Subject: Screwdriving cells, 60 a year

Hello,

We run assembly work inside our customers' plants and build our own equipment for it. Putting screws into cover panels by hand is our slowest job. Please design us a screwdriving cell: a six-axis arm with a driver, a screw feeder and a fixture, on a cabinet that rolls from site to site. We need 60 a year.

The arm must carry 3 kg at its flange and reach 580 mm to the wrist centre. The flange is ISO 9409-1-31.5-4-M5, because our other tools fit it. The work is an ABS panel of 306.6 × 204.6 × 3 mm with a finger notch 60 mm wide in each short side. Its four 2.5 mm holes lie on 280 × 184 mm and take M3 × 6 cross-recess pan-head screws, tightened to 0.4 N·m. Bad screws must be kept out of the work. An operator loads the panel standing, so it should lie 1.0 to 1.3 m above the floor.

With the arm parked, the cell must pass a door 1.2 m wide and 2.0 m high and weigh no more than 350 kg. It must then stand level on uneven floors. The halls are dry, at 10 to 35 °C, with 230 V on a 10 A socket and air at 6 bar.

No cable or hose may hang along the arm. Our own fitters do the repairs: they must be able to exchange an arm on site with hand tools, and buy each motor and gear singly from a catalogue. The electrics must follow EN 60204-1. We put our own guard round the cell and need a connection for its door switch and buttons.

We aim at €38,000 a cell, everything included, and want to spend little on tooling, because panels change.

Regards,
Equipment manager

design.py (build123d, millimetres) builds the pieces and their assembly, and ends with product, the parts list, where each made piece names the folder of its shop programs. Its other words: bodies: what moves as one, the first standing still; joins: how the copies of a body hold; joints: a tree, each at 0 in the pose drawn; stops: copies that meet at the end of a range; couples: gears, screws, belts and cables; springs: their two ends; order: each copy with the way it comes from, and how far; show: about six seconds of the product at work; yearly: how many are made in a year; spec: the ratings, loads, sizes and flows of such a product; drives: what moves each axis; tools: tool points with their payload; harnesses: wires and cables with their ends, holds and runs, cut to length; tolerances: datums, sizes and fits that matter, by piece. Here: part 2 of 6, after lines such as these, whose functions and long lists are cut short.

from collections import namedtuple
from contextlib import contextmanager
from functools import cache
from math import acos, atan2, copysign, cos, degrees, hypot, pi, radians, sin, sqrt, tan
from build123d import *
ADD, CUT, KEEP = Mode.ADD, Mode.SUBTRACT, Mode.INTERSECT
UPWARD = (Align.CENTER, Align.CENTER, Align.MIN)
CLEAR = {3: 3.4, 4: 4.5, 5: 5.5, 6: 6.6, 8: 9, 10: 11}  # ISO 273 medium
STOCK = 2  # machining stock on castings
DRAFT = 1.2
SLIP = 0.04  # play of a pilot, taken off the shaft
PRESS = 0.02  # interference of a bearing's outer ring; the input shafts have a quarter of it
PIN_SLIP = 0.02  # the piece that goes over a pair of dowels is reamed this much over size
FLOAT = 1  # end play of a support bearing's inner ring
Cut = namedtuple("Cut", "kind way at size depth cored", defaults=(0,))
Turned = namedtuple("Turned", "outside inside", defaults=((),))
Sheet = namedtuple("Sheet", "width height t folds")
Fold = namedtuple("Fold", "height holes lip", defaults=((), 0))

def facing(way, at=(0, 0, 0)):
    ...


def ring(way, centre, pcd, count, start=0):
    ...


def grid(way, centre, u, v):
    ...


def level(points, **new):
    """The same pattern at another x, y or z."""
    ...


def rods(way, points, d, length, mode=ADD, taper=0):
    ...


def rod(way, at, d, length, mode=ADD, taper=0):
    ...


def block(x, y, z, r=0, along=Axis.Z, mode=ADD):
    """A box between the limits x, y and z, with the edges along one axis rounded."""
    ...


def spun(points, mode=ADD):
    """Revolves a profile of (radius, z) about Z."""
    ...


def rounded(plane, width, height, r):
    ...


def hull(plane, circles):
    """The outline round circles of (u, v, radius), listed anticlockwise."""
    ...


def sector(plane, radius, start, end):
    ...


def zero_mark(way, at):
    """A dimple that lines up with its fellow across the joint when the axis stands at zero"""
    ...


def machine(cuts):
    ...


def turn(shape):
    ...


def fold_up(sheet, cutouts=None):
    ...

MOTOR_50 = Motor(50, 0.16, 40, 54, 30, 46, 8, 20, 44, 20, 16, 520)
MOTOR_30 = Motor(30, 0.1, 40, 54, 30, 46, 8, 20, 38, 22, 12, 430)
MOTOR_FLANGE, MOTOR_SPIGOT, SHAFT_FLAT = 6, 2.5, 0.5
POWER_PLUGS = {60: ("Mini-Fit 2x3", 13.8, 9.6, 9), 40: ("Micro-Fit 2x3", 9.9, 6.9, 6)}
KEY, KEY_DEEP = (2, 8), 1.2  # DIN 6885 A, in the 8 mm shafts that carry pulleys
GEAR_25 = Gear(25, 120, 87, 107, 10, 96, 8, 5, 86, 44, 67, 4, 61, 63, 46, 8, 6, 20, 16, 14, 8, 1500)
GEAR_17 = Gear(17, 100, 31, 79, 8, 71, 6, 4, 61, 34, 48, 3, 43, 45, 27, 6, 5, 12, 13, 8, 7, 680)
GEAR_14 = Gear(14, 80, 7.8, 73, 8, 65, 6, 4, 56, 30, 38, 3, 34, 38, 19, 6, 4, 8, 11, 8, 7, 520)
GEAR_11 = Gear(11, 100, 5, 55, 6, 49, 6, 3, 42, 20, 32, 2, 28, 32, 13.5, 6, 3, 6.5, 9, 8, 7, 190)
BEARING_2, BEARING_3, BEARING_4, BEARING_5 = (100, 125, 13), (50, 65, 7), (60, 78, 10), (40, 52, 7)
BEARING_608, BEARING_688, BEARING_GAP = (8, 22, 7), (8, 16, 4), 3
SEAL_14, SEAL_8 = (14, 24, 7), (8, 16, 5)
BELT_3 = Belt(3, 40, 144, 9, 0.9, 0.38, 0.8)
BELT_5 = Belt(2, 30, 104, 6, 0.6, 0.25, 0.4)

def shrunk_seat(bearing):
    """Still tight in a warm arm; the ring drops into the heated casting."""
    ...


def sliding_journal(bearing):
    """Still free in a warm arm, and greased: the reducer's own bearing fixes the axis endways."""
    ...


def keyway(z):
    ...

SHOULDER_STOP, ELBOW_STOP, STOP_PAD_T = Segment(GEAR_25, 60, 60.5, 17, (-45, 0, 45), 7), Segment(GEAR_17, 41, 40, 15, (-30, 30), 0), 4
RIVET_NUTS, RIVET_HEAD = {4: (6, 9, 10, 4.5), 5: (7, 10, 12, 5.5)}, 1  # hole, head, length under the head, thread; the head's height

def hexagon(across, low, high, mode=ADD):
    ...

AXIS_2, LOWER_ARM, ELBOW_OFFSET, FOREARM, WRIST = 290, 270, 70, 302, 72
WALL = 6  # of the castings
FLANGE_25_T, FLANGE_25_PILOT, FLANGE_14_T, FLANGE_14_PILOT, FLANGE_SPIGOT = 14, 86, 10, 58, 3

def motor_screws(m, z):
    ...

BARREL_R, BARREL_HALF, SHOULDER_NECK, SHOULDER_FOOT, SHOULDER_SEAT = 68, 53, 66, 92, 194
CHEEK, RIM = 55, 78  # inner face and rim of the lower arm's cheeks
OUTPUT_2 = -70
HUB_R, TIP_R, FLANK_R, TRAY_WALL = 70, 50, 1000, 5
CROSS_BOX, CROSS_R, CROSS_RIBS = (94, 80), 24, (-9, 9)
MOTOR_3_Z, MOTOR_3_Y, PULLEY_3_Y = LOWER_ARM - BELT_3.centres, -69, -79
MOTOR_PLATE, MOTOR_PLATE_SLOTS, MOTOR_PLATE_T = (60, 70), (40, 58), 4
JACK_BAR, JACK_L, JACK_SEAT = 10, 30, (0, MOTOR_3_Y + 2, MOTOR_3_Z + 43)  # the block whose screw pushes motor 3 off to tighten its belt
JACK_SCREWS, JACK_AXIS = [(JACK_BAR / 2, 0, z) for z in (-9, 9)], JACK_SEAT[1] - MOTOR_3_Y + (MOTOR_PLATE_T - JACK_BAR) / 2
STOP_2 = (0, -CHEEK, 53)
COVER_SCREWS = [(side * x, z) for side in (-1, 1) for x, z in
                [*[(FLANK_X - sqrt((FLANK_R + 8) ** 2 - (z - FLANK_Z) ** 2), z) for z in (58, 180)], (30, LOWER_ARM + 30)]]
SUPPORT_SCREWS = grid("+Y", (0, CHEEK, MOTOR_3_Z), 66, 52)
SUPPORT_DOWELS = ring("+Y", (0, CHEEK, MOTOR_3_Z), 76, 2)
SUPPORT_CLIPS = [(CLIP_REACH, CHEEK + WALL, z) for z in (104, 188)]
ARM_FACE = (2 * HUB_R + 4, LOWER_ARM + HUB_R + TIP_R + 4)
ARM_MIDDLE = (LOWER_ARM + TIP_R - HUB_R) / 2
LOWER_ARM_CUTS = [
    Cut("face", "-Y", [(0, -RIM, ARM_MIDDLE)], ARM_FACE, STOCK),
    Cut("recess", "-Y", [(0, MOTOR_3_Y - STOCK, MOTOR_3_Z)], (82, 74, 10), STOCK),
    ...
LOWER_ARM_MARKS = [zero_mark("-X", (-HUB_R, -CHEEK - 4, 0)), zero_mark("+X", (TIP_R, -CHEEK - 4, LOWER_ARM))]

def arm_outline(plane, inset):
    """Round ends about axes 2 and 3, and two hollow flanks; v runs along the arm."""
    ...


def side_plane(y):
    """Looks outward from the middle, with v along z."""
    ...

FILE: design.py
def cheek_tray(side):
    floor, top = CHEEK + WALL, RIM + STOCK
    loft([arm_outline(side_plane(side * CHEEK), 0), arm_outline(side_plane(side * top), 0.6)])
    loft([arm_outline(side_plane(side * y), TRAY_WALL + more) for y, more in ((floor, 3), (floor + 2, 1), (top, 0.3))], ruled=True, mode=CUT)
    rods("+Y" if side > 0 else "-Y", [(x, side * (floor - 1), z) for x, z in COVER_SCREWS], 12, top - floor + 1, taper=2)


@cache
def lower_arm_body():
    with BuildPart() as body:
        cheek_tray(-1)
        rod("-Y", (0, -CHEEK, 0), 108, RIM + STOCK - CHEEK, taper=6)  # cup over reducer 2
        rod("-Y", STOP_2, 18, RIM + STOCK - CHEEK, taper=2)
        extrude(rounded(facing("+Y", (0, -CHEEK, MOTOR_3_Z)), *CROSS_BOX, CROSS_R), 2 * CHEEK + STOCK, taper=DRAFT)
        for z in CROSS_RIBS:
            extrude(rounded(facing("+Y", (0, -CHEEK, MOTOR_3_Z + z)), CROSS_BOX[0] + 3, 10, 4), 2 * CHEEK + STOCK, taper=DRAFT)
        extrude(rounded(facing("-Y", (0, -CHEEK, MOTOR_3_Z)), 75, 66, 8), STOCK - MOTOR_3_Y - CHEEK, taper=2)  # pad of motor 3
        extrude(rounded(facing("-Y", (0, -CHEEK, JACK_SEAT[2] - 4)), JACK_L + 4, JACK_BAR + 12, 4), STOCK - JACK_SEAT[1] - CHEEK, taper=2)
        rod("+Y", (0, -CHEEK, LOWER_ARM), GEAR_17.od + 5, STOCK, taper=10)
        rod("-Y", (0, -CHEEK, LOWER_ARM), 56, 9, taper=10)
        rod("-Y", (0, -CHEEK, LOWER_ARM), 36, RIM + STOCK - CHEEK, taper=3)  # boss of the input bearings
        rods("-Y", ring("+Y", (0, -CHEEK, LOWER_ARM), GEAR_17.pcd, GEAR_17.count), 12, 11, taper=3)
    return body.part


@cache
def lower_arm_room():
    with BuildPart() as room:
        inside = rounded(facing("+Y", (0, -CHEEK, MOTOR_3_Z)), *(size - 2 * TRAY_WALL for size in CROSS_BOX), CROSS_R - TRAY_WALL)
        extrude(inside, 2 * CHEEK + 30, taper=DRAFT)
        rods("-Y", level(SUPPORT_SCREWS + SUPPORT_DOWELS, y=CHEEK + STOCK), 14, 24, CUT)
        extrude(rounded(facing("-Y", (0, -CHEEK, MOTOR_3_Z)), 46, 52, 6), 32, taper=DRAFT)
        for way, length in (("-Y", -OUTPUT_2 - 2 - STOCK - CHEEK), ("+Y", 25)):  # round reducer 2
            rod(way, (0, -CHEEK, 0), GEAR_25.body - 2, length, taper=5)
    return room.part


def make_lower_arm():
    with BuildPart() as arm:
        add(lower_arm_body())
        add(lower_arm_room(), mode=CUT)
        machine(LOWER_ARM_CUTS + LOWER_ARM_MARKS)
    return arm.part


SUPPORT_CUTS = [
    Cut("face", "+Y", [(0, RIM, ARM_MIDDLE)], ARM_FACE, STOCK),
    Cut("tap", "+Y", [(x, RIM, z) for x, z in COVER_SCREWS], 4, 10),
    Cut("tap", "+Y", SUPPORT_CLIPS, 4, 10),
    Cut("counterbore", "+Y", level(SUPPORT_SCREWS, y=CHEEK + WALL + 1), 12, 2.5),
    Cut("face", "-Y", [(0, CHEEK, ARM_MIDDLE)], ARM_FACE, STOCK),
    Cut("seat", "-Y", [(0, CHEEK, 0)], shrunk_seat(BEARING_2), BEARING_2[2], 114),
    Cut("seat", "-Y", [(0, CHEEK, LOWER_ARM)], shrunk_seat(BEARING_3), BEARING_3[2], 58),
    Cut("drill", "-Y", SUPPORT_SCREWS, CLEAR[6], WALL + 1),
    Cut("ream", "-Y", SUPPORT_DOWELS, 6, WALL + 1),
]


@cache
def arm_support_body():
    back = CHEEK - STOCK
    with BuildPart() as body:
        cheek_tray(1)
        loft([arm_outline(side_plane(back), -0.1), arm_outline(side_plane(CHEEK), 0)])
        rod("+Y", (0, CHEEK, 0), 2 * HUB_R - 5, BEARING_2[2] + 4, taper=2)
        extrude(hull(side_plane(CHEEK), [(56, 15, 10), (48, 58, 10), (-48, 58, 10), (-56, 15, 10)]), BEARING_2[2] + 4, taper=2)
        rod("+Y", (0, CHEEK, LOWER_ARM), BEARING_3[1] + 13, BEARING_3[2] + 4, taper=3)
        rod("+Y", (0, back, 0), BEARING_2[1] - 8, 22, CUT, taper=-2)
        rod("+Y", (0, back, LOWER_ARM), BEARING_3[1] - 5, 16, CUT, taper=-2)
        window = [rounded(facing("+Y", (0, y, MOTOR_3_Z + 8)), size, size, 10) for y, size in ((back, 44), (CHEEK + WALL, 45))]
        loft(window, mode=CUT)  # way to the plugs of motor 3
    return body.part


def make_arm_support():
    with BuildPart() as support:
        add(arm_support_body())
        machine(SUPPORT_CUTS)
    return support.part


COVER_HIGH, COVER_WALL, COVER_SEAT = (32, 23), 4, 5  # the cover's height over axes 2 and 3
COVER_PANEL = (15, 1)  # the raised middle: inset, height
COVER_ROWS = [(0.5, 0), (2.5, 0.31), (7, 0.58), (14, 0.78), (23, 0.9), (32, 0.97), (41, 1)]  # inset, share of the height
ARM_COVER_CUTS = [
    Cut("face", "-Z", [(0, ARM_MIDDLE, 0)], ARM_FACE, STOCK),
    Cut("drill", "-Z", [(x, y, 0) for x, y in COVER_SCREWS], CLEAR[4], COVER_SEAT + 1),
    Cut("recess", "+Z", [(x + copysign(7, x), y, COVER_HIGH[0] - 7) for x, y in COVER_SCREWS], (23, 9, 4), COVER_HIGH[0] - 7 - COVER_SEAT),
]


def arm_dome(wall):
    sections = []
    for inset, share in COVER_ROWS:
        low, high = ((h - wall + STOCK) * share - STOCK for h in COVER_HIGH)
        plane = Plane(origin=(0, 0, low), x_dir=(1, 0, 0), z_dir=(0, low - high, LOWER_ARM))
        sections.append(arm_outline(plane, inset + wall * (1.1 - 0.7 * share)))
    return Solid.make_loft([s.wire() for s in sections])


@cache
def arm_cover_body():
    inset, proud = COVER_PANEL
    with BuildPart() as body:
        with Locations((0, 0, proud)):
            add(arm_dome(0))
        loft([arm_outline(Plane.XY.offset(z), inset + more) for z, more in ((0, -2), (COVER_HIGH[0] + 8, 2))], mode=KEEP)
        add(arm_dome(0))
    return body.part


def arm_cover_room():
    with BuildPart() as room:
        add(arm_dome(COVER_WALL))
        rods("+Z", [(x, y, -STOCK) for x, y in COVER_SCREWS], 14, COVER_HIGH[0], CUT, taper=-2)
        extrude(hull(Plane.XY.offset(-STOCK), [(0, 0, 42), (0, LOWER_ARM, 20)]), -12, taper=3)  # the core's print
    return room.part


def make_arm_cover():
    with BuildPart() as cover:
        add(arm_cover_body())
        add(arm_cover_room(), mode=CUT)
        machine(ARM_COVER_CUTS)
    return cover.part


MOTOR_PLATE_CUTS = [Cut("seat", "-Z", [(0, 0, 0)], MOTOR_50.spigot, MOTOR_PLATE_T + 0.5, MOTOR_50.spigot - 2),
                    Cut("tap", "-Z", motor_screws(MOTOR_50, 0), 4, MOTOR_PLATE_T + 1.5)]


def motor_plate_outline():
    with BuildSketch() as plate:  # slides along x to tighten the belt
        RectangleRounded(*MOTOR_PLATE, 5)
        Circle(MOTOR_50.spigot / 2 - 1, mode=CUT)
        with GridLocations(*MOTOR_PLATE_SLOTS, 2, 2):
            SlotCenterToCenter(4, CLEAR[4], mode=CUT)
    return plate.sketch


def make_motor_plate():
    with BuildPart() as plate:
        extrude(motor_plate_outline(), MOTOR_PLATE_T)
        machine(MOTOR_PLATE_CUTS)
    return plate.part


JACK_BLOCK_CUTS = [Cut("drill", "+X", JACK_SCREWS, CLEAR[4], JACK_BAR + 0.5), Cut("tap", "+Y", [(JACK_AXIS, JACK_BAR / 2, 0)], 4, JACK_BAR + 1.5)]


def make_jack_block():
    with BuildPart() as jack:
        Box(JACK_BAR, JACK_BAR, JACK_L)
        machine(JACK_BLOCK_CUTS)
    return jack.part


def input_shaft(g, collar_d, bearings, end):
    """Between pulley and wave generator, in the reducer's coordinates"""
    collar = 1 - g.pilot_length
    shape = Turned([(8 + PRESS / 4, end, bearings), (collar_d, bearings, collar), (8, collar, g.shaft_end)])
    flats = [(4, 0, g.shaft_end - 0.5), (4, 0, end + 1)]
    return shape, [Cut("recess", "+X", flats, (20, 14, 3.5), SHAFT_FLAT), keyway(end + 1 + KEY[1] / 2),
                   Cut("tap", "+Z", [(0, 0, g.shaft_end)], 3, 7)]


ELBOW_INPUT, ELBOW_INPUT_CUTS = input_shaft(GEAR_17, 11, -4, CHEEK + PULLEY_3_Y - BELT_3.width - 2)


def make_elbow_input_shaft():
    with BuildPart() as shaft:
        turn(ELBOW_INPUT)
        machine(ELBOW_INPUT_CUTS)
    return shaft.part


# Elbow housing and its cover; axis 3 is the origin
ELBOW_X, ELBOW_HALF, ELBOW_LOW, ELBOW_TOP, ELBOW_R = (-79, 110), 49, 25, 134, 50
SEAM = ((ELBOW_X[0], 54), (ELBOW_X[1], 120))
NOSE_R, NOSE_END, NOSE_BORE = 44, 145, 76
OUTPUT_3 = GEAR_17.length - CHEEK
MOUNT_4 = 54
BULKHEAD_4 = (32, MOUNT_4 - FLANGE_14_T)
OUTPUT_4 = MOUNT_4 + GEAR_14.length
LUG_HALF, LUGS = 45, [(-40, 76), (38, 102)]
ELBOW_CLIP, WINDOW_CLIP = (LUGS[1][0], 25, 107), (101, 19, 110)
SPIGOT_3 = (0, CHEEK + BEARING_3[2], 0)
ELBOW_CUTS = [
    Cut("face", "+Y", [SPIGOT_3], (60, 60), STOCK),
    Cut("spigot", "+Y", [SPIGOT_3], sliding_journal(BEARING_3), BEARING_3[2] + FLOAT, 58),
    Cut("counterbore", "+Y", [(0, OUTPUT_3 + 12, 0)], 38, 2.5),
    Cut("tap", "+Y", [(x, LUG_HALF, z) for x, z in LUGS], 3, 7),
    Cut("pocket", "-Y", [(0, OUTPUT_3 - 2 - STOCK, 0)], GEAR_17.body + 3, STOCK),
    Cut("seat", "-Y", [(0, OUTPUT_3 - 2, 0)], GEAR_17.out, 2),
    Cut("drill", "-Y", ring("+Y", (0, OUTPUT_3, 0), GEAR_17.out_pcd, GEAR_17.out_count), CLEAR[5], 12),
    Cut("tap", "-Y", [(x, -LUG_HALF, z) for x, z in LUGS], 3, 7),
    Cut("face", "+X", [(NOSE_END, 0, ELBOW_OFFSET)], (92, 124), STOCK),
    Cut("seat", "+X", [(NOSE_END, 0, ELBOW_OFFSET)], shrunk_seat(BEARING_4), BEARING_4[2], NOSE_BORE - 5),
    Cut("pocket", "+X", [(NOSE_END - BEARING_4[2], 0, ELBOW_OFFSET)], NOSE_BORE, NOSE_END - BEARING_4[2] - OUTPUT_4 + 4, NOSE_BORE - 5),  # smooth for the harness
    Cut("pocket", "+X", [(OUTPUT_4 - 4, 0, ELBOW_OFFSET)], GEAR_14.od + 2, OUTPUT_4 - 4 - BULKHEAD_4[1] - STOCK, NOSE_BORE - 5),
    Cut("pocket", "+X", [(BULKHEAD_4[1] + STOCK, 0, ELBOW_OFFSET)], GEAR_14.od + 1, STOCK, 52),
    Cut("seat", "+X", [(BULKHEAD_4[1], 0, ELBOW_OFFSET)], FLANGE_14_PILOT, BULKHEAD_4[1] - BULKHEAD_4[0] + 1.5, 54),
    Cut("recess", "+Z", [(96, WINDOW_CLIP[1], 122)], (22, 20, 7), 122 - WINDOW_CLIP[2]),
    Cut("recess", "+Z", [(85, 5, 122)], (22, 76, 7), 30),  # window to the forearm shaft
    Cut("recess", "+Z", [(72, 34, 122)], (50, 18, 7), 22),
    Cut("recess", "+Z", level([ELBOW_CLIP], y=32, z=115), (22, 36, 7), 115 - ELBOW_CLIP[2]),
    *[Cut("tap", "+Z", [at], 4, 9) for at in (ELBOW_CLIP, WINDOW_CLIP)],
]
ELBOW_DEEP_CUTS = [Cut("tap", "+X", ring("+X", (BULKHEAD_4[1], 0, ELBOW_OFFSET), GEAR_14.pcd, GEAR_14.count), 4, 9)]
ELBOW_MARKS = [zero_mark("+X", (ELBOW_R - 0.5, 4 - BARREL_HALF, 0)), zero_mark("+Z", (NOSE_END - 4, 0, ELBOW_OFFSET + NOSE_R))]


def seam_z(x):
    (x0, z0), (x1, z1) = SEAM
    return z0 + (x - x0) * (z1 - z0) / (x1 - x0)


@cache
def elbow_body():
    rear, front = ELBOW_X
    with BuildPart() as body:
        with BuildSketch(Plane.XZ) as side:
            Polygon((front, ELBOW_LOW), SEAM[1], SEAM[0], (rear, 36), (-30, -32), (10, -10), (10, ELBOW_LOW), align=None)
            fillet(side.vertices().group_by(Axis.X)[0].sort_by(Axis.Y)[0], 40)
        extrude(amount=ELBOW_HALF, both=True, taper=DRAFT)
        sides = [e for e in body.edges() if abs(e.center().Y) > ELBOW_HALF - 0.1]
        fillet([e for e in sides if e.center().X < -40 or e.center().X > 40 > e.center().Z], 13)
        for way in ("+Y", "-Y"):
            rod(way, (0, 0, 0), 2 * ELBOW_R + 1, BARREL_HALF, taper=DRAFT)
            for x, z in LUGS:
                extrude(rounded(facing(way, (x, 0, z - 5)), 14, 24, 5), LUG_HALF, taper=DRAFT)
        rod("+Y", (0, BARREL_HALF, 0), BEARING_3[0] + 4.5, SPIGOT_3[1] + STOCK - BARREL_HALF, taper=DRAFT)
        rod("+X", (BULKHEAD_4[0] - 1, 0, ELBOW_OFFSET), 2 * NOSE_R, NOSE_END + STOCK + 1 - BULKHEAD_4[0])
    return body.part


@cache
def elbow_room():
    rear, web, floor = ELBOW_X[0] + WALL, OUTPUT_3 + 11, (0, OUTPUT_3 - 2 - STOCK, 0)
    with BuildPart() as room:
        with BuildSketch(Plane.XZ) as side:  # round motor 4
            Polygon((BULKHEAD_4[0], 20), (BULKHEAD_4[0], 130), (rear, 90), (rear, 38), (-28, -24), align=None)
            fillet(side.vertices().group_by(Axis.X)[0].sort_by(Axis.Y)[0], 34)
        extrude(amount=ELBOW_HALF - 7, both=True, taper=DRAFT)
        fillet([e for e in room.edges() if abs(e.center().Y) > ELBOW_HALF - 7.1 and e.center().X < -40], 6)
        rod("-Y", (0, web, 0), 2 * ELBOW_R - 5, BARREL_HALF, CUT)
        for side in (-1, 1):
            block((LUGS[0][0] - 6, LUGS[0][0] + 6), (side * 35, side * LUG_HALF), (LUGS[0][1] - 20, LUGS[0][1] + 6), 4, Axis.Y, CUT)
        rod("+Y", (0, web, 0), 2 * (ELBOW_R - WALL) - 1, BARREL_HALF - WALL - web)
        rod("+Y", (0, BARREL_HALF - 8, 0), 42, 42, taper=DRAFT)
        rod("+X", (BULKHEAD_4[0] - 3, 0, ELBOW_OFFSET), FLANGE_14_PILOT - 2.5, 20)
        rod("+X", (BULKHEAD_4[1] + STOCK, 0, ELBOW_OFFSET), NOSE_BORE - 5, 127)
        rod("-Y", floor, GEAR_17.body + 6, 20)  # round reducer 3; what the sector leaves is the stop's lug
        extrude(sector(facing("-Y", floor), ELBOW_STOP.outer + 2, -129, 149), 20)
        rod("-Y", (0, -41.5, 0), 2 * ELBOW_STOP.outer + 5, 35, taper=DRAFT)
    return room.part


def make_elbow_housing():
    with BuildPart() as housing:
        add(elbow_body())
        add(elbow_room(), mode=CUT)
        machine(ELBOW_CUTS + ELBOW_DEEP_CUTS + ELBOW_MARKS)
    return housing.part


def elbow_hood(inset, low, high):
    """The cover's shape less inset, between two heights over the seam."""
    rear, front, top = ELBOW_X[0] + inset, ELBOW_X[1] - inset, ELBOW_TOP + 1 - inset
    with BuildPart() as hood:
        with BuildSketch(Plane.XZ) as side:
            Polygon((rear, 30), (front, 30), (front, SEAM[1][1]), (front - 7, top), (rear, top), align=None)
            fillet(side.vertices().group_by(Axis.Y)[-1].sort_by(Axis.X)[0], 45 - inset)
        extrude(amount=ELBOW_HALF - inset, both=True)
        sides = [e for e in hood.edges() if abs(e.center().Y) > 1]
        fillet([e for e in sides if e.center().Z > 40 and e.center().X < 80], 14 - inset)
        with BuildSketch(Plane.XZ):
            Polygon(*[(x, seam_z(x) + rise) for x, rise in ((-90, low), (115, low), (115, high), (-90, high))], align=None)
        extrude(amount=ELBOW_HALF + 1, both=True, mode=KEEP)
    return hood.part


def make_elbow_cover():
    with BuildPart() as cover:
        add(elbow_hood(0, 0.1, 13))  # band along the seam
        add(elbow_hood(1.3, 5, 100))
        add(elbow_hood(ELBOW_HALF - LUG_HALF, -1, 100), mode=CUT)
        rods("+Y", [(x, -ELBOW_HALF, z) for x, z in LUGS], CLEAR[3], 2 * ELBOW_HALF, CUT)
    return cover.part


# Forearm shaft, drawn along z from reducer 4; its x is the forearm's y
FORK_BACK = -152
SHAFT_FACE = FOREARM + FORK_BACK - OUTPUT_4
SHAFT_SEAT = NOSE_END - OUTPUT_4
SHAFT_TUBE, SHAFT_FLOOR, SHAFT_TIE = 34, 6, 38  # the tube is the mandrel on which the harness's coil closes
FORK_PCD, CABLE_SLOT, CABLE_SLOT_R = 48, (11.5, 24, 5.5), 22
FOREARM_SHAFT = Turned(
    [(GEAR_14.out + 4, -2, 3), (SHAFT_TUBE, 3, SHAFT_SEAT - BEARING_4[2]), (sliding_journal(BEARING_4), SHAFT_SEAT - BEARING_4[2], SHAFT_SEAT + FLOAT),
     (2 * NOSE_R + 2, SHAFT_SEAT + FLOAT, SHAFT_FACE), (32 - SLIP, SHAFT_FACE, SHAFT_FACE + 3)],
    [(GEAR_14.out, -2, 0), (10, 0, SHAFT_FLOOR), (27, SHAFT_FLOOR, SHAFT_FACE + 3)])
FOREARM_SHAFT_CUTS = [
    Cut("recess", "+Z", [(CABLE_SLOT_R, 0, SHAFT_FACE)], CABLE_SLOT, 16),
    Cut("tap", "+Z", ring("+Z", (0, 0, SHAFT_FACE), FORK_PCD, 4, 45), 5, 17),
    Cut("ream", "+Z", [(-FORK_PCD / 2, 0, SHAFT_FACE)], 5, 6),
    Cut("drill", "-Z", ring("+Z", (0, 0, 0), GEAR_14.out_pcd, GEAR_14.out_count), CLEAR[4], SHAFT_FLOOR + 1),
]
FOREARM_SHAFT_TIE = [Cut("drill", "-Y", [(0, -SHAFT_TUBE / 2, SHAFT_TIE + step) for step in (-5, 5)], 5, 7)]


def make_forearm_shaft():
    with BuildPart() as shaft:
        turn(FOREARM_SHAFT)
        machine(FOREARM_SHAFT_CUTS + FOREARM_SHAFT_TIE)
    return shaft.part


# Wrist fork and its covers; the wrist centre is the origin
FORK_HALF, FORK_GAP, FORK_ROOT, FORK_HIGH, FORK_TIP, FORK_WALL = 49, 32.5, -65, 42, 38, 10
OUTPUT_5 = -30
MOUNT_5 = OUTPUT_5 - GEAR_11.length
PULLEY_5_Y = -62
WRIST_COVER_H, WRIST_COVER_WALL, WRIST_COVER_SEAT, WRIST_COVER_BAND = 24, 2.2, 4, 10
WRIST_COVER_SCREWS = [(x, side * z) for x, z in ((-144, 28), (-42, 31)) for side in (-1, 1)]
MOTOR_5_SCREWS = grid("-Y", (-BELT_5.centres, -FORK_HALF, 0), *MOTOR_PLATE_SLOTS)
FORK_CLIP = (-56, FORK_HALF, 7)
FORK_SCREWS = ring("-X", (FORK_BACK, 0, 0), FORK_PCD, 4, 45)
FORK_CUTS = [
    *[cut for side, way in ((1, "+Y"), (-1, "-Y")) for cut in (
        Cut("face", way, [(-58, side * FORK_HALF, 0)], (200, 90), STOCK),
        Cut("tap", way, [(x, side * FORK_HALF, z) for x, z in WRIST_COVER_SCREWS], 3, 8))],
    Cut("seat", "+Y", [(0, FORK_HALF, 0)], shrunk_seat(BEARING_5), BEARING_5[2], 44),
    Cut("tap", "+Y", [FORK_CLIP], 4, 9),
    Cut("pocket", "-Y", [(0, -FORK_HALF, 0)], GEAR_11.od + 1, MOUNT_5 + GEAR_11.flange + FORK_HALF, 36),
    Cut("seat", "-Y", [(0, MOUNT_5 + GEAR_11.flange, 0)], GEAR_11.body, 13, 36),
    Cut("tap", "-Y", ring("+Y", (0, MOUNT_5 + GEAR_11.flange, 0), GEAR_11.pcd, GEAR_11.count), 3, 13),
    Cut("tap", "-Y", MOTOR_5_SCREWS, 4, 10),
    Cut("face", "-X", [(FORK_BACK, 0, 0)], (104, 94), STOCK + 1),
    Cut("seat", "-X", [(FORK_BACK, 0, 0)], 32, 3.5),
    Cut("recess", "-X", [(FORK_BACK, CABLE_SLOT_R + 2, 0)], (14, 22, 6), FORK_WALL + 1),
    Cut("drill", "-X", FORK_SCREWS, CLEAR[5], FORK_WALL + 1),
    Cut("ream", "-X", [(FORK_BACK, -FORK_PCD / 2, 0)], 5, FORK_WALL + 1),
]
FORK_ACCESS, FORK_PLUG_SUNK = 10, 1.5  # these holes let screw and driver through, and are then capped
FORK_DEEP_CUTS = [Cut("drill", "+X", level(FORK_SCREWS, x=FORK_ROOT), FORK_ACCESS, WALL + 1)]
FORK_MARKS = [zero_mark("+Z", (FORK_BACK + 4, 0, NOSE_R + 2)), zero_mark("+X", (FORK_TIP + 0.3, FORK_GAP + 4, 0))]


def wrist_outline(plane, inset=0, stock=0):
    corner = 12
    x, z = FORK_BACK - stock + corner, FORK_HIGH - corner
    return hull(plane, [(0, 0, FORK_TIP - inset), (x, z, corner - inset), (x, -z, corner - inset)])


@cache
def fork_body():
    with BuildPart() as body:
        extrude(wrist_outline(Plane.XZ, -1, STOCK), FORK_HALF + STOCK, both=True, taper=DRAFT)
        rod("+X", (FORK_BACK - STOCK, 0, 0), 2 * NOSE_R + 4, FORK_ROOT - FORK_BACK + STOCK)  # crown
    return body.part


@cache
def fork_room():
    with BuildPart() as room:
        middle, length = (FORK_BACK + FORK_WALL + FORK_ROOT - WALL) / 2, FORK_ROOT - WALL - FORK_BACK - FORK_WALL
        extrude(rounded(facing("+Y", (middle, 8 - FORK_HALF, 0)), length, 68, 12), 2 * FORK_HALF - 8)
        extrude(rounded(facing("+Y", (middle, FORK_HALF, 0)), length, 68, 12), 22, taper=3)
        extrude(rounded(facing("-Y", (-BELT_5.centres, 8 - FORK_HALF, 0)), 52, 46, 6), 30, taper=DRAFT)
        extrude(rounded(facing("+Y", (FORK_ROOT + 64, 0, 0)), 130, 120, 4), FORK_GAP, both=True, taper=DRAFT)
        rod("+Y", (0, FORK_GAP, 0), BEARING_5[1] - 4, 38, taper=DRAFT)
        rod("-Y", (0, -FORK_GAP, 0), GEAR_11.body - 4, 38, taper=DRAFT)
    return room.part


def make_wrist_fork():
    with BuildPart() as fork:
        add(fork_body())
        add(fork_room(), mode=CUT)
        machine(FORK_CUTS + FORK_DEEP_CUTS + FORK_MARKS)
    return fork.part


def wrist_dome(wall):
    with BuildPart() as dome:
        extrude(wrist_outline(Plane.XY, wall), WRIST_COVER_H - wall, taper=10)
        fillet(dome.faces().sort_by(Axis.Z)[-1].edges(), 7 - wall)
    return dome.part


def make_wrist_cover():
    wells = [(x, y, 0) for x, y in WRIST_COVER_SCREWS]
    with BuildPart() as room:
        add(wrist_dome(WRIST_COVER_WALL))
        rods("+Z", wells, 12.5, WRIST_COVER_H, CUT)
    with BuildPart() as cover:
        add(wrist_dome(0))
        extrude(wrist_outline(Plane.XY), WRIST_COVER_BAND)  # stepped band along the seam
        add(room.part, mode=CUT)
        rods("+Z", wells, CLEAR[3], WRIST_COVER_SEAT, CUT)
        rods("+Z", level(wells, z=WRIST_COVER_SEAT), 6.5, WRIST_COVER_H, CUT)
    return cover.part


CAP_T = 5
INPUT_CAP = Turned([(24, -11.5, -CAP_T), (GEAR_11.od, -CAP_T, 0)],
                   [(13.5, -11.5, -10.5), (BEARING_688[1] - PRESS, -10.5, -2.3), (GEAR_11.pilot, -2.3, 0)])
INPUT_CAP_CUTS = [Cut("drill", "+Z", ring("+Z", (0, 0, 0), GEAR_11.pcd, GEAR_11.count), CLEAR[3], CAP_T + 1)]
WRIST_INPUT, WRIST_INPUT_CUTS = input_shaft(GEAR_11, 9.2, -2.5, PULLEY_5_Y - MOUNT_5 - BELT_5.width - 2)


def make_input_cap():
    with BuildPart() as cap:  # carries the input bearings of reducer 5
        turn(INPUT_CAP)
        machine(INPUT_CAP_CUTS)
    return cap.part


def make_wrist_input_shaft():
    with BuildPart() as shaft:
        turn(WRIST_INPUT)
        machine(WRIST_INPUT_CUTS)
    return shaft.part


# Tilt housing, its cover, the hollow trunnion and the tool flange
TILT_X, TILT_HALF, TILT_R, TILT_END = (-22, 57), 31, 10, -60
FLANGE_T = 13
MOUNT_6 = WRIST - FLANGE_T - GEAR_11.length
MOTOR_6_X = MOUNT_6 - 13
TRUNNION_PCD, TRUNNION_PILOT, TRUNNION_L = 32, 25, FORK_HALF - TILT_HALF
TILT_CORNER = 23.5  # the tool's wires and its hose pass opposite corners, and the feed-through's arm stands on a third
TILT_WAYS = [(TILT_X[1], side * TILT_CORNER, -side * TILT_CORNER) for side in (1, -1)]
TILT_COVER_SCREWS = [(TILT_X[0], side * 24, side * 24) for side in (-1, 1)]
TILT_WELL, TILT_WELL_SEAT, TILT_WELL_LIP = 6.2, 14, 24  # the screws' wells open toward the corners beyond their lips
TILT_CUTS = [
    Cut("pocket", "+X", [(TILT_X[1], 0, 0)], GEAR_11.od + 1, TILT_X[1] - MOUNT_6),
    Cut("seat", "+X", [(MOUNT_6, 0, 0)], GEAR_11.pilot, 2.3),
    Cut("drill", "+X", [(MOUNT_6 - 2.3, 0, 0)], 12, 12),
    Cut("seat", "+X", [(MOUNT_6 - 2.3, 0, 0)], SEAL_8[1], 6.2, 12),
    Cut("tap", "+X", ring("+X", (MOUNT_6, 0, 0), GEAR_11.pcd, GEAR_11.count, 30), 3, 7.5),
    Cut("tap", "+X", [(TILT_X[1], TILT_CORNER, TILT_CORNER)], 3, 8),
    Cut("drill", "+X", TILT_WAYS, 8, 42),
    Cut("recess", "-X", [(TILT_X[0], 0, 0)], (45, 45, 9), MOTOR_6_X - TILT_X[0]),
    Cut("pocket", "-X", [(MOTOR_6_X, 0, 0)], MOTOR_30.spigot, 3, 12),
    Cut("tap", "-X", TILT_COVER_SCREWS, 3, 8),
    Cut("drill", "-X", level(TILT_WAYS, x=TILT_X[0]), 8, 42),
    Cut("seat", "+Y", [(0, TILT_HALF, 0)], TRUNNION_PILOT, 10),
    Cut("recess", "+Y", [(-16, TILT_HALF, 0)], (30, 11, 4), 10),  # cable way to the cover
    Cut("counterbore", "+Y", [(0, -22, 0)], 20, 3.5),
    Cut("tap", "+Y", ring("+Y", (0, TILT_HALF, 0), TRUNNION_PCD, 4, 45), 3, 10),
    *[zero_mark("+Y", (x, TILT_HALF, 0)) for x in (FORK_TIP + 4, TILT_X[1] - 3)],
    Cut("seat", "-Y", [(0, -TILT_HALF, 0)], GEAR_11.out, TILT_HALF + OUTPUT_5),
    Cut("drill", "-Y", ring("+Y", (0, OUTPUT_5, 0), GEAR_11.out_pcd, GEAR_11.out_count), CLEAR[3], 6),
]
TILT_DEEP_CUTS = [Cut("tap", "-X", ring("+X", (MOTOR_6_X, 0, 0), MOTOR_30.pcd, 2, 45), 4, 7.5)]
TRUNNION_END = TRUNNION_L + 1.5
HORN_D, HORN_TOP, HORN_TIE = 25.5, 36, 32.5  # the wrist's harness winds round this horn, is tied to it, and enters its open side
TRUNNION = Turned([(TRUNNION_PILOT - SLIP, -2, 0), (BEARING_5[0] - 1, 0, TRUNNION_L - BEARING_5[2] - FLOAT),
                   (sliding_journal(BEARING_5), TRUNNION_L - BEARING_5[2] - FLOAT, TRUNNION_END), (HORN_D, TRUNNION_END, HORN_TOP)], [(21, -2, HORN_TOP)])
TRUNNION_SCREWS = ring("+Z", (0, 0, TRUNNION_END), TRUNNION_PCD, 4, 45)
TRUNNION_CUTS = [Cut("recess", "+Z", [(-12, 0, HORN_TOP)], (16, 36, 4), HORN_TOP - TRUNNION_END - 0.5),
                 Cut("drill", "+Z", TRUNNION_SCREWS, CLEAR[3], TRUNNION_L + 2), Cut("counterbore", "+Z", TRUNNION_SCREWS, 6, 5.5)]
TRUNNION_TIE = [Cut("drill", "+Y", [(0, HORN_D / 2, HORN_TIE - 5.5)], 4, 4)]
# ISO 9409-1-31.5-4-M5
FLANGE_PCD, FLANGE_FLOOR = 31.5, 3.5
TOOL_FLANGE = Turned([(40, -2, FLANGE_T)], [(GEAR_11.out, -2, 0), (7, 0, FLANGE_FLOOR), (20, FLANGE_FLOOR, FLANGE_T)])
TOOL_FLANGE_CUTS = [
    Cut("tap", "+Z", ring("+Z", (0, 0, FLANGE_T), FLANGE_PCD, 4, 45), 5, 8),
    Cut("ream", "+Z", [(FLANGE_PCD / 2, 0, FLANGE_T)], 5, 7),
    Cut("drill", "+Z", ring("+Z", (0, 0, FLANGE_FLOOR), GEAR_11.out_pcd, GEAR_11.out_count), CLEAR[3], FLANGE_FLOOR + 1),
]
TOOL_FLANGE_MARKS = [zero_mark("+X", (20, 0, 1.5))]


def tilt_housing_outline():
    return rounded(facing("+X", (TILT_X[0], 0, 0)), 2 * TILT_HALF, 2 * TILT_HALF, TILT_R)


def make_tilt_housing():
    with BuildPart() as housing:
        extrude(tilt_housing_outline(), TILT_X[1] - TILT_X[0])
        machine(TILT_CUTS + TILT_DEEP_CUTS)
    return housing.part

def tilt_dome(wall):
    half = TILT_HALF - wall
    with BuildPart() as dome:
        block((TILT_END + wall, TILT_X[0]), (-half, half), (-half, half))
        fillet(dome.edges().filter_by(Axis.Y).group_by(Axis.X)[0], 20 - wall)
        fillet([e for e in dome.edges() if abs(e.center().Y) > 1 and e.center().X < TILT_X[0] - 1], TILT_R - wall)
    return dome.part


def make_tilt_cover():
    with BuildPart() as room:
        add(tilt_dome(1.8))
        rods("-X", TILT_COVER_SCREWS, 10, 40, CUT)
    with BuildPart() as cover:
        add(tilt_dome(0))
        add(room.part, mode=CUT)
        rods("-X", TILT_COVER_SCREWS, CLEAR[3], TILT_WELL_SEAT, CUT)
        rods("-X", level(TILT_COVER_SCREWS, x=TILT_X[0] - TILT_WELL_SEAT), TILT_WELL, 30, CUT)
        with BuildSketch(facing("+X", (TILT_END, 0, 0))):
            with PolarLocations(hypot(*TILT_COVER_SCREWS[0][1:]), 2, 45):
                Rectangle(TILT_R, TILT_WELL, align=(Align.MIN, Align.CENTER))
        extrude(amount=TILT_X[0] - TILT_WELL_LIP - TILT_END, mode=CUT)
    return cover.part


def make_trunnion():
    with BuildPart() as trunnion:
        turn(TRUNNION)
        machine(TRUNNION_CUTS + TRUNNION_TIE)
    return trunnion.part


def make_tool_flange():
    with BuildPart() as flange:
        turn(TOOL_FLANGE)
        machine(TOOL_FLANGE_CUTS + TOOL_FLANGE_MARKS)
    return flange.part


# ---------------------------------------------------------------------------------------------- screwdriving tool
# The origin is the middle of the tool flange; z points up along the driver, x out to it.

UNION_L, UNION_ROTOR = 24, 42  # rotary feed-through
UNION_SOCKET, UNION_PORT = [(z, y, -1) for _, y, z in TILT_WAYS]  # each on a boss of its own, in line with its way through the tilt housing
TOOL_T, TOOL_HALF = 12, 35
TOOL_LOW = -UNION_L - TOOL_T
UPRIGHT_X, UPRIGHT_TOP, DRIVER_X = 80, 84, 137
RAIL_X, RAIL_LOW, RAIL_H = UPRIGHT_X + TOOL_T, -31, 13
CARRIAGE_X, CARRIAGE_L, CARRIAGE_HOLES = RAIL_X + RAIL_H, 36, (20, 15)
CLAMP_Z, CLAMP_H, CLAMP_HALF, DRIVER_NECK, CLAMP_GAP, CAP_DEPTH = 52, 26, 28, 32, 0.5, 21
HOLDER_H, NOSE_LOW, TIP_Z = 23, 10, -136
BIT_BACK = 3  # at rest the bit stands clear of the screw in the mouth
CUSHION_TRAVEL = UPRIGHT_TOP - CLAMP_Z - CARRIAGE_L / 2  # 4 for a screw that is home, 6 more for one that has not started
GUIDE_AT, GUIDE_D, STOP_BLOCK_T, SPRING_POCKET = (112, 21), 6, 8, 14
UPRIGHT_SCREWS = [(UPRIGHT_X, y, TOOL_LOW + TOOL_T / 2) for y in (-20, 20)]
UPRIGHT_DOWELS, TOOL_DOWEL = [(UPRIGHT_X, y, TOOL_LOW + TOOL_T / 2) for y in (-29, 29)], (0, FLANGE_PCD / 2, -UNION_L)
RAIL_SCREWS = [(RAIL_X, 0, RAIL_LOW + 7.5 + 25 * k) for k in range(5)]
STOP_BLOCK_SCREWS = [(UPRIGHT_X + TOOL_T / 2, y, UPRIGHT_TOP) for y in (-16, 16)]
SENSOR_SCREWS = [(UPRIGHT_X + TOOL_T / 2, y, TOOL_LOW) for y in (-6.5, 6.5)]
CLAMP_SCREWS = [(DRIVER_X - CLAMP_GAP, y, CLAMP_Z) for y in (-22, 22)]
TOOL_PASSAGE, TOOL_CLIP = (RAIL_X, -24, -14), (64, -10, -UNION_L)
BUSH_D, BUSH_H, CUP_H = 7.6, 4, 6  # the bit's bush floats in a cup, and the vacuum draws it onto its seat
HOLDER_R, SPOT_FACE = 15, (11, 1.2)  # the fitting's gasket seals on a spot face
VACUUM_PORT = (DRIVER_X, SPOT_FACE[1] - HOLDER_R, -HOLDER_H / 2)


def carriage_screws(z, x=CARRIAGE_X):
    return grid("+X", (x, 0, z), *CARRIAGE_HOLES)


TOOL_PLATE_CUTS = [
    Cut("seat", "+Z", [(0, 0, -UNION_L)], 20, 3),
    Cut("drill", "+Z", ring("+Z", (0, 0, -UNION_L), FLANGE_PCD, 4, 45), CLEAR[5], TOOL_T + 1),
    Cut("counterbore", "-Z", ring("+Z", (0, 0, TOOL_LOW), FLANGE_PCD, 4, 45), 10, 2.5),
    Cut("tap", "+Z", [TOOL_CLIP], 4, 8.5),
    Cut("ream", "+Z", [TOOL_DOWEL], 5, 6),
    Cut("face", "+X", [(UPRIGHT_X, 0, TOOL_LOW + TOOL_T / 2)], (2 * TOOL_HALF + 4, TOOL_T + 4), 1),
    Cut("tap", "+X", UPRIGHT_SCREWS, 5, 13),
    Cut("ream", "+X", UPRIGHT_DOWELS, 4, 8),
]
UPRIGHT_CUTS = [
    Cut("drill", "+X", level(UPRIGHT_SCREWS, x=RAIL_X), CLEAR[5], TOOL_T + 1),
    Cut("counterbore", "+X", level(UPRIGHT_SCREWS, x=RAIL_X), 9.5, 6),
    Cut("ream", "+X", level(UPRIGHT_DOWELS, x=RAIL_X), 4 + PIN_SLIP, TOOL_T + 0.5),
    Cut("drill", "+X", [TOOL_PASSAGE], 14, TOOL_T + 0.5),
    Cut("tap", "+X", RAIL_SCREWS, 3, 8),
    Cut("tap", "+Z", STOP_BLOCK_SCREWS, 4, 10),
    Cut("tap", "-Z", SENSOR_SCREWS, 4, 10),
]
STOP_BLOCK_CUTS = [Cut("drill", "+Z", level(STOP_BLOCK_SCREWS, z=UPRIGHT_TOP + STOP_BLOCK_T), CLEAR[4], STOP_BLOCK_T + 1),
                   Cut("drill", "+Z", [(*GUIDE_AT, UPRIGHT_TOP + STOP_BLOCK_T)], GUIDE_D + 0.4, STOP_BLOCK_T + 1)]
CLAMP_CUTS = [
    Cut("counterbore", "+Z", [(*GUIDE_AT, CLAMP_Z + CLAMP_H / 2)], 11, SPRING_POCKET),
    Cut("drill", "+Z", [(*GUIDE_AT, CLAMP_Z + CLAMP_H / 2 - SPRING_POCKET)], GUIDE_D + 0.1, CLAMP_H - SPRING_POCKET + 1),
    Cut("drill", "-X", carriage_screws(CLAMP_Z), CLEAR[3], 8),
    Cut("counterbore", "+X", carriage_screws(CLAMP_Z, DRIVER_X - 6), 6.2, DRIVER_X - CARRIAGE_X - 12.5),
    Cut("tap", "+X", CLAMP_SCREWS, 5, 13),
    Cut("tap", "+Y", [(GUIDE_AT[0], CLAMP_HALF, CLAMP_Z - 7)], 4, 6),
]
CLAMP_CAP_CUTS = [Cut("drill", "+X", level(CLAMP_SCREWS, x=DRIVER_X + CAP_DEPTH), CLEAR[5], CAP_DEPTH),
                  Cut("counterbore", "+X", level(CLAMP_SCREWS, x=DRIVER_X + CAP_DEPTH), 9.5, CAP_DEPTH - 9)]
HOLDER_CUTS = [
    Cut("seat", "+Z", [(DRIVER_X, 0, 0)], 10, CUP_H),
    Cut("drill", "+Z", [(DRIVER_X, 0, -CUP_H)], 5.2, 3),
    Cut("seat", "-Z", [(DRIVER_X, 0, -HOLDER_H)], 10, HOLDER_H - CUP_H - 1.5),
    Cut("drill", "+Z", [(*GUIDE_AT, 0)], GUIDE_D + 0.4, HOLDER_H + 1),
    Cut("drill", "-X", carriage_screws(-HOLDER_H / 2), CLEAR[3], 14),
    Cut("counterbore", "+X", carriage_screws(-HOLDER_H / 2, DRIVER_X + HOLDER_R), 6.4, DRIVER_X + HOLDER_R - CARRIAGE_X - 12.5),  # for ISO 4762 M3 heads
    Cut("counterbore", "-Y", level([VACUUM_PORT], y=-HOLDER_R), *SPOT_FACE),
    Cut("tap", "-Y", [VACUUM_PORT], 5, 12.5 - SPOT_FACE[1]),
]
NOZZLE = Turned([(10.04, 0, 8), (14, 8, 48)], [(5.2, 0, 38), (8.1, 38, 48)])
NOZZLE_TOP = 8 - HOLDER_H
SUCTION_TUBE = (8, 1.5, NOZZLE_TOP - 38 - TIP_Z)  # hard drawn: diameter, wall, length
# The flared mouth centres the head of an ISO 7045 M3 screw, and is shallow enough to let it tip out
SUCTION_TUBE_CUTS = [Cut("counterbore", "-Z", [(0, 0, 0)], 5.7, 1), Cut("countersink", "-Z", [(0, 0, 0)], 6.8, 0.55)]
BIT_BUSH = Turned([(BUSH_D, 0, BUSH_H)], [(4.05, 0, BUSH_H)])
BUSH_CUP = Turned([(10.04, 0, CUP_H)], [(5.2, 0, CUP_H - BUSH_H - 0.2), (BUSH_D + 0.8, CUP_H - BUSH_H - 0.2, CUP_H)])
GUIDE_ROD = Turned([(GUIDE_D, -HOLDER_H, UPRIGHT_TOP + STOP_BLOCK_T)])
GUIDE_ROD_CUTS = [Cut("tap", "-Z", [(0, 0, -HOLDER_H)], 4, 9), Cut("tap", "+Z", [(0, 0, UPRIGHT_TOP + STOP_BLOCK_T)], 4, 9)]
# Springs: wire, outer diameter, active coils, free length, fitted length
CUSHION_SPRING = (1.1, 9.5, 11, 39, UPRIGHT_TOP - CLAMP_Z - CLAMP_H / 2 + SPRING_POCKET)
NOZZLE_SPRING = (0.6, 8.2, 16, 50, CLAMP_Z - CLAMP_H / 2)


def tool_plate_outline():
    return hull(Plane.XY.offset(TOOL_LOW), [(0, 0, 26), (40, 15 - TOOL_HALF, 15), (UPRIGHT_X, 1 - TOOL_HALF, 1),
                                            (UPRIGHT_X, TOOL_HALF - 1, 1), (40, TOOL_HALF - 15, 15)])


def make_tool_plate():
    with BuildPart() as plate:
        extrude(tool_plate_outline(), TOOL_T)
        machine(TOOL_PLATE_CUTS)
    return plate.part


def back_plate_outline():
    return rounded(facing("+X", (UPRIGHT_X, 0, (TOOL_LOW + UPRIGHT_TOP) / 2)), 2 * TOOL_HALF, UPRIGHT_TOP - TOOL_LOW, 4)


def make_back_plate():
    with BuildPart() as plate:
        extrude(back_plate_outline(), TOOL_T)
        machine(UPRIGHT_CUTS)
    return plate.part


def stop_block_outline():
    return rounded(facing("+Z", (UPRIGHT_X + 19, 0, UPRIGHT_TOP)), 38, 2 * CLAMP_HALF, 3)


def make_stop_block():
    with BuildPart() as stop:
        extrude(stop_block_outline(), STOP_BLOCK_T)
        machine(STOP_BLOCK_CUTS)
    return stop.part


def clamp_outline(start, end):
    with BuildSketch(Plane.XY.offset(CLAMP_Z - CLAMP_H / 2)) as half:
        with Locations(((start + end) / 2, 0)):
            RectangleRounded(end - start, 2 * CLAMP_HALF, 1)
        with Locations((DRIVER_X, 0)):
            Circle(DRIVER_NECK / 2, mode=CUT)
    return half.sketch


def driver_clamp_outline():
    return clamp_outline(CARRIAGE_X, DRIVER_X - CLAMP_GAP)


def make_driver_clamp():
    with BuildPart() as clamp:
        extrude(driver_clamp_outline(), CLAMP_H)
        machine(CLAMP_CUTS)
    return clamp.part


def clamp_cap_outline():
    return clamp_outline(DRIVER_X + CLAMP_GAP, DRIVER_X + CAP_DEPTH)


def make_clamp_cap():
    with BuildPart() as cap:
        extrude(clamp_cap_outline(), CLAMP_H)
        machine(CLAMP_CAP_CUTS)
    return cap.part


def nozzle_holder_outline():
    return hull(Plane.XY.offset(-HOLDER_H), [(CARRIAGE_X + 1, 1 - HOLDER_R, 1), (DRIVER_X, 0, HOLDER_R), (*GUIDE_AT, 7)])


def make_nozzle_holder():
    with BuildPart() as holder:
        extrude(nozzle_holder_outline(), HOLDER_H)
        machine(HOLDER_CUTS)
    return holder.part


def make_nozzle():
    with BuildPart() as nozzle:
        turn(NOZZLE)
    return nozzle.part


def make_suction_tube():
    d, wall, length = SUCTION_TUBE
    with BuildPart() as tube:
        Cylinder(d / 2, length, align=UPWARD)
        Hole(d / 2 - wall)
        machine(SUCTION_TUBE_CUTS)
    return tube.part


def make_bit_bush():
    with BuildPart() as bush:
        turn(BIT_BUSH)
    return bush.part


def make_bush_cup():
    with BuildPart() as cup:
        turn(BUSH_CUP)
    return cup.part


def make_guide_rod():
    with BuildPart() as guide:
        turn(GUIDE_ROD)
        machine(GUIDE_ROD_CUTS)
    return guide.part


def coil(wire, outer, coils, free, fitted):
    with BuildPart() as spring:
        Cylinder(outer / 2, fitted, align=UPWARD)
        Hole(outer / 2 - wire)
    return spring.part


def make_cushion_spring():
    return coil(*CUSHION_SPRING)


def make_nozzle_spring():
    return coil(*NOZZLE_SPRING)


def make_union_rotor():
    with BuildPart() as rotor:
        turn(Turned([(20 - SLIP, -UNION_L - 2.5, -UNION_L), (52, -UNION_L, -16), (UNION_ROTOR, -16, 0), (20 - SLIP, 0, 3)]))
        rods("-Z", ring("+Z", (0, 0, 0), FLANGE_PCD, 4, 45), CLEAR[5], UNION_L, CUT)
        rods("-Z", level([TOOL_DOWEL], z=0), 5, 7, CUT)  # holds the pin that enters the tool flange
        rod("+Z", TOOL_DOWEL, 5.01, 7, CUT)
    return rotor.part


def make_union_stator():
    arm, (_, wide, high, deep) = (TILT_CORNER, TILT_CORNER, -15.5), POWER_PLUGS[40]
    with BuildPart() as stator:
        rod("+Z", (0, 0, -15.5), 2 * TILT_HALF - 2, 14.5)
        rod("+Z", arm, 14, 14.5)
        rods("+Z", level([UNION_SOCKET, UNION_PORT], z=-15.5), 17, 14.5)
        extrude(rounded(facing("-Z", UNION_SOCKET), wide + 0.4, high + 0.4, 0.2), deep + 0.1, mode=CUT)
        rod("-Z", UNION_PORT, 5, 6, CUT)
        rod("+Z", arm, 8, 15.5 + WRIST - TILT_X[1])  # torque arm
        Hole(UNION_ROTOR / 2 + 0.05)
        rod("+Z", arm, CLEAR[3], 40, CUT)
        rod("+Z", arm, 6.2, 11.5, CUT)
    return stator.part


def make_slide_rail():
    with BuildPart() as rail:
        block((RAIL_X, RAIL_X + 8), (-6, 6), (RAIL_LOW, UPRIGHT_TOP))
        rods("+Z", [(RAIL_X + 5.5, y, RAIL_LOW) for y in (-6, 6)], 2.4, UPRIGHT_TOP - RAIL_LOW, CUT)
        rods("+X", RAIL_SCREWS, 3.5, 8, CUT)
        rods("+X", level(RAIL_SCREWS, x=RAIL_X + 3.5), 6, 5, CUT)
    return rail.part


def make_carriage():
    ends = (-CARRIAGE_L / 2, CARRIAGE_L / 2)
    with BuildPart() as carriage:
        block((RAIL_X + 3, CARRIAGE_X), (-13.5, 13.5), ends)
        block((RAIL_X, RAIL_X + 8.3), (-6.05, 6.05), ends, mode=CUT)
        rods("+Z", [(RAIL_X + 5.5, y, ends[0]) for y in (-6, 6)], 2.34, CARRIAGE_L)  # rows of balls
        rods("-X", carriage_screws(0), 3, 4.5, CUT)
    return carriage.part


def make_driver_body():
    with BuildPart() as body:
        for z in ((24, CLAMP_Z - CLAMP_H / 2 - 0.5), (CLAMP_Z + CLAMP_H / 2, 180)):
            block((DRIVER_X - 18, DRIVER_X + 18), (-18, 18), z, 5)
        rod("+Z", (DRIVER_X, 0, 24), DRIVER_NECK, 180)
        rod("+Z", (DRIVER_X, 0, 204), 27, 41, taper=3)
        rods("+Z", [(DRIVER_X, 0, z) for z in (210, 220, 230)], 28, 4)  # rings of the cable sleeve
        rod("+Z", (DRIVER_X, 0, NOSE_LOW), 20, 14)
        for y in (-18, 18):  # seam of the shell's halves
            block((DRIVER_X - 1, DRIVER_X + 1), (y - 1, y + 1), (CLAMP_Z + CLAMP_H / 2, 180), mode=CUT)
        block((DRIVER_X + 17, DRIVER_X + 31), (-9, 9), (76, 168), 5, Axis.Y)  # electronics
        screw_heads("+X", [(DRIVER_X + 31, 0, z) for z in (88, 122, 156)], 6, 1.6)
        rod("+Z", (DRIVER_X, 0, NOSE_LOW), 12.06, 40, CUT)
    return body.part


def make_driver_chuck():
    with BuildPart() as chuck:
        rod("+Z", (0, 0, NOSE_LOW + 1), 12, 38.9)
        rod("+Z", (0, 0, NOSE_LOW), 4.02, 20, CUT)
        block((1.52, 3), (-2, 2), (NOSE_LOW + 14, NOSE_LOW + 20))
    return chuck.part


def make_driver_bit():
    with BuildPart() as bit:  # 4 mm round shank with a flat
        spun([(0, TIP_Z + BIT_BACK), (0.5, TIP_Z + BIT_BACK), (2, TIP_Z + BIT_BACK + 4), (2, NOSE_LOW + 20), (0, NOSE_LOW + 20)])
        block((1.5, 3), (-2, 2), (NOSE_LOW + 13, NOSE_LOW + 20), mode=CUT)
        with Locations((0, 0, TIP_Z + BIT_BACK + 2)), GridLocations(2.8, 2.8, 2, 2):
            Box(2, 2, 7, mode=CUT)
    return bit.part


def make_height_sensor():
    with BuildPart() as sensor:
        block((RAIL_X, RAIL_X + 22), (-11, 11), (TOOL_LOW - 36, TOOL_LOW), 2)
        rod("+Z", (RAIL_X + 11, 0, TOOL_LOW - 78), 27, 42)  # barrel
        block((UPRIGHT_X, RAIL_X + 3), (-11, 11), (TOOL_LOW - 4, TOOL_LOW))
        block((RAIL_X - 1, RAIL_X + 23), (-12, 12), (TOOL_LOW - 26, TOOL_LOW - 14), 2)
        rods("-Z", SENSOR_SCREWS, CLEAR[4], 4, CUT)
        rod("+Z", (RAIL_X + 11, 0, TOOL_LOW - 78), 14, 2, CUT)  # window
    return sensor.part


def make_push_in_fitting():
    with BuildPart() as fitting:
        turn(Turned([(5, -4, 0), (8, 0, 14)]))
        hexagon(9, 0, 8)
        Hole(1.25)
    return fitting.part


def make_washer(bore, od, t):
    with BuildPart() as washer:
        Cylinder(od / 2, t, align=UPWARD)
        Hole(bore / 2)
    return washer.part


def make_insert():
    with BuildPart() as insert:
        rod("-Z", (0, 0, 0), 4, 6)  # over the roots of its knurl; it is pressed in hot, and melts into the boss
        Hole(1.5)
    return insert.part


# ---------------------------------------------------------------------------------------------- cabinet

CELL, TUBE, TUBE_WALL, MULLION, MULLION_WALL = 1000, 60, 3, (40, 60), 3
CASTOR_H, PAD, PAD_T, PAD_HOLES = 125, 90, 10, 70
FRAME_LOW, FRAME_H, TABLE_T = CASTOR_H + PAD_T, 810, 30
FRAME_TOP = FRAME_LOW + FRAME_H
TABLE_TOP, FRAME_MIDDLE = FRAME_TOP + TABLE_T, FRAME_LOW + FRAME_H / 2
SPAN, OPENING, FRAME_LINE = CELL - 2 * TUBE, FRAME_H - 2 * TUBE, (CELL - TUBE) / 2
SILL, LINTEL = FRAME_LOW + TUBE, FRAME_TOP - TUBE
GAP, SHEET_T, RETURN = 3, 1.5, 25  # round doors and panels; their sheet; their folded edge
SHIM = 3  # between a fold and its rivet nut, picked from a set to suit the welded frame
BEAM_Y, BEAM_HOLES = 250, (-280, 0, 280)
TAB, TAB_T, TAB_OFFSET = (60, 44), 6, 330
PANEL_SCREWS, PANEL_SCREW_IN = (-250, 250), 15
PIVOT_IN = 20
PIVOT_X, PIVOT_Y = SPAN / 2 - GAP - PIVOT_IN, CELL / 2 - RETURN / 2
CATCH_Z, CATCH_HOLES, CATCH_DEEP = 150, 32, 16

# Tubes lie along z, with +x toward the inside of the frame, or upward on a beam. Their holes take rivet nuts.
POST_CUTS = [Cut("drill", "+Y", [(PANEL_SCREW_IN - TUBE / 2, TUBE / 2, z) for z in PANEL_SCREWS], RIVET_NUTS[5][0], TUBE_WALL + 1)]
DOOR_RAIL_CUTS = [Cut("drill", "+Y", [((RETURN - TUBE) / 2, TUBE / 2, z) for z in (-PIVOT_X, PIVOT_X)], RIVET_NUTS[5][0], TUBE_WALL + 1)]
BEAM_CUTS = [Cut("drill", "+X", [(TUBE / 2, 0, z) for z in BEAM_HOLES], RIVET_NUTS[5][0], TUBE_WALL + 1)]
MULLION_CUTS = [Cut("drill", way, [(RETURN + CATCH_DEEP / 2 - TUBE / 2, side * MULLION[0] / 2, CATCH_Z + step * CATCH_HOLES / 2) for step in (-1, 1)],
                    RIVET_NUTS[4][0], MULLION_WALL + 1) for side, way in ((1, "+Y"), (-1, "-Y"))]
PAD_CUTS = [Cut("tap", "+Z", grid("+Z", (0, 0, PAD_T), PAD_HOLES, PAD_HOLES), 8, PAD_T + 3)]


def square_tube(width, height, wall, length, cuts=()):
    with BuildPart() as tube:
        with BuildSketch():
            RectangleRounded(width, height, wall + 1)
            RectangleRounded(width - 2 * wall, height - 2 * wall, 1, mode=CUT)
        extrude(amount=length / 2, both=True)
        machine(cuts)
    return tube.part


def make_frame_post():
    return square_tube(TUBE, TUBE, TUBE_WALL, FRAME_H, POST_CUTS)


def make_door_rail():
    return square_tube(TUBE, TUBE, TUBE_WALL, SPAN, DOOR_RAIL_CUTS)


def make_side_rail():
    return square_tube(TUBE, TUBE, TUBE_WALL, SPAN)


def make_cross_beam():
    return square_tube(TUBE, TUBE, TUBE_WALL, SPAN, BEAM_CUTS)


def make_mullion():
    return square_tube(*MULLION[::-1], MULLION_WALL, OPENING, MULLION_CUTS)


def castor_pad_outline():
    return rounded(Plane.XY, PAD, PAD, 4)


def make_castor_pad():
    with BuildPart() as pad:
        extrude(castor_pad_outline(), PAD_T)
        machine(PAD_CUTS)
    return pad.part


def table_tab_outline():
    with BuildSketch() as tab:
        RectangleRounded(*TAB, 2)
        Circle(5, mode=CUT)  # ISO 273 coarse, M8
    return tab.sketch


def make_table_tab():
    with BuildPart() as tab:
        extrude(table_tab_outline(), TAB_T)
    return tab.part


CASTOR_PLATE_T, CASTOR_FOOT_X, CASTOR_AXLE, WHEEL_D, WHEEL_W = 7, -8, (44, 30), 56, 28


def make_castor_body():
    with BuildPart() as bell:
        with BuildSketch(Plane.XZ) as side:
            Polygon((0, 24), (36, 24), (44, 40), (44, 66), (33, 104), (0, 104), align=None)
            fillet(side.vertices().filter_by_position(Axis.X, 40, 50), 25)
        revolve(axis=Axis.Z)
        rod("+Z", (0, 0, 24), 82, 8)  # collar over the foot
        rod("+Z", (0, 0, 48), 66, 32, CUT)
        block((-70, -12), (-50, 50), (58, 100), 12, Axis.Y, CUT)  # window to the thumb wheel
        rod("+Z", (0, 0, 0), 16, 90, CUT)
    with BuildPart() as body:
        with Locations((CASTOR_FOOT_X, 0, 0)):
            add(bell.part)
        extrude(hull(Plane.XZ, [(*CASTOR_AXLE, 12), (44, 62, 10), (30, 96, 4), (30, 30, 4)]), WHEEL_W / 2 + 7, both=True)
        rod("+Y", (CASTOR_AXLE[0], -WHEEL_W / 2 - 0.5, CASTOR_AXLE[1]), WHEEL_D + 4, WHEEL_W + 1, CUT)
        rod("+Y", (CASTOR_AXLE[0], -WHEEL_W / 2 - 9, CASTOR_AXLE[1]), 10, WHEEL_W + 18)
        rod("+Z", (0, 0, 104), 72, CASTOR_H - CASTOR_PLATE_T - 104)
        extrude(rounded(Plane.XY.offset(CASTOR_H), PAD, PAD, 6), -CASTOR_PLATE_T)
        rods("-Z", grid("+Z", (0, 0, CASTOR_H), PAD_HOLES, PAD_HOLES), CLEAR[8], CASTOR_PLATE_T, CUT)
    return body.part


def make_castor_wheel():
    with BuildPart() as wheel:
        rod("+Y", (CASTOR_AXLE[0], -WHEEL_W / 2, CASTOR_AXLE[1]), WHEEL_D, WHEEL_W)
        fillet(wheel.edges().filter_by(GeomType.CIRCLE), 4)
        rod("+Y", (CASTOR_AXLE[0], -WHEEL_W / 2, CASTOR_AXLE[1]), 10.1, WHEEL_W, CUT)
    return wheel.part


def make_castor_foot():
    with BuildPart() as foot:
        spun([(0, 0), (33, 0), (33, 6), (24, 14), (8, 16), (8, 88), (0, 88)])
    return foot.part


def make_castor_thumb_wheel():
    with BuildPart() as wheel:
        rod("+Z", (0, 0, 56), 60, 10)
        rod("+Z", (0, 0, 48), 26, 32)
        Hole(8)
    return wheel.part


# Doors: the pivots are at -x, the pull at +x
DOOR_W, PANEL_H = (SPAN - MULLION[0]) / 2 - 2 * GAP, OPENING - 2 * GAP
DOOR_PIVOT, DOOR_SWING = DOOR_W / 2 - PIVOT_IN, 127
DOOR_LIFT = 1  # a door stands on its lower bush, with this play under the upper one
PIVOT_COLLAR, PIVOT_TOP = GAP - DOOR_LIFT / 2 - 0.1, 6
PIVOT_BUSH = Turned([(16, RIVET_HEAD, PIVOT_COLLAR), (8, PIVOT_COLLAR, PIVOT_TOP)], [(5.3, RIVET_HEAD, PIVOT_TOP)])
DOOR = Sheet(DOOR_W, PANEL_H, SHEET_T, {"+Y": Fold(RETURN, [(DOOR_PIVOT, RETURN / 2, 8.3)]), "-Y": Fold(RETURN, [(-DOOR_PIVOT, RETURN / 2, 8.3)]),
                                        "-X": Fold(RETURN), "+X": Fold(RETURN, lip=12)})
PULL, PULL_HOLE, PULL_X = (62, 84), (50, 74), DOOR_W / 2 - 40
# A quarter-turn lock for a double-bit key lies in the floor of each pull, and its cam turns behind the mullion (IEC 60204-1, 6.2.2)
PULL_DEEP, LOCK_X, LOCK_THREAD, LOCK_SPINDLE, LOCK_SQUARE = 18, -11, 16, 10, 6.5
CAM_Z, CAM_T, CAM_REACH = TUBE + 0.5, 4, 66
LABEL_AT, LABEL_HOLES = (-75, 248), (112, 72)


def door_cutouts(label=False):
    with BuildSketch() as cutouts:
        with Locations((PULL_X, 0)):
            RectangleRounded(*PULL_HOLE, 3)
        if label:
            with Locations(LABEL_AT), GridLocations(*LABEL_HOLES, 2, 2):
                Circle(2.5)
    return cutouts.sketch


def make_door():
    with BuildPart() as door:
        fold_up(DOOR, door_cutouts())
    return door.part
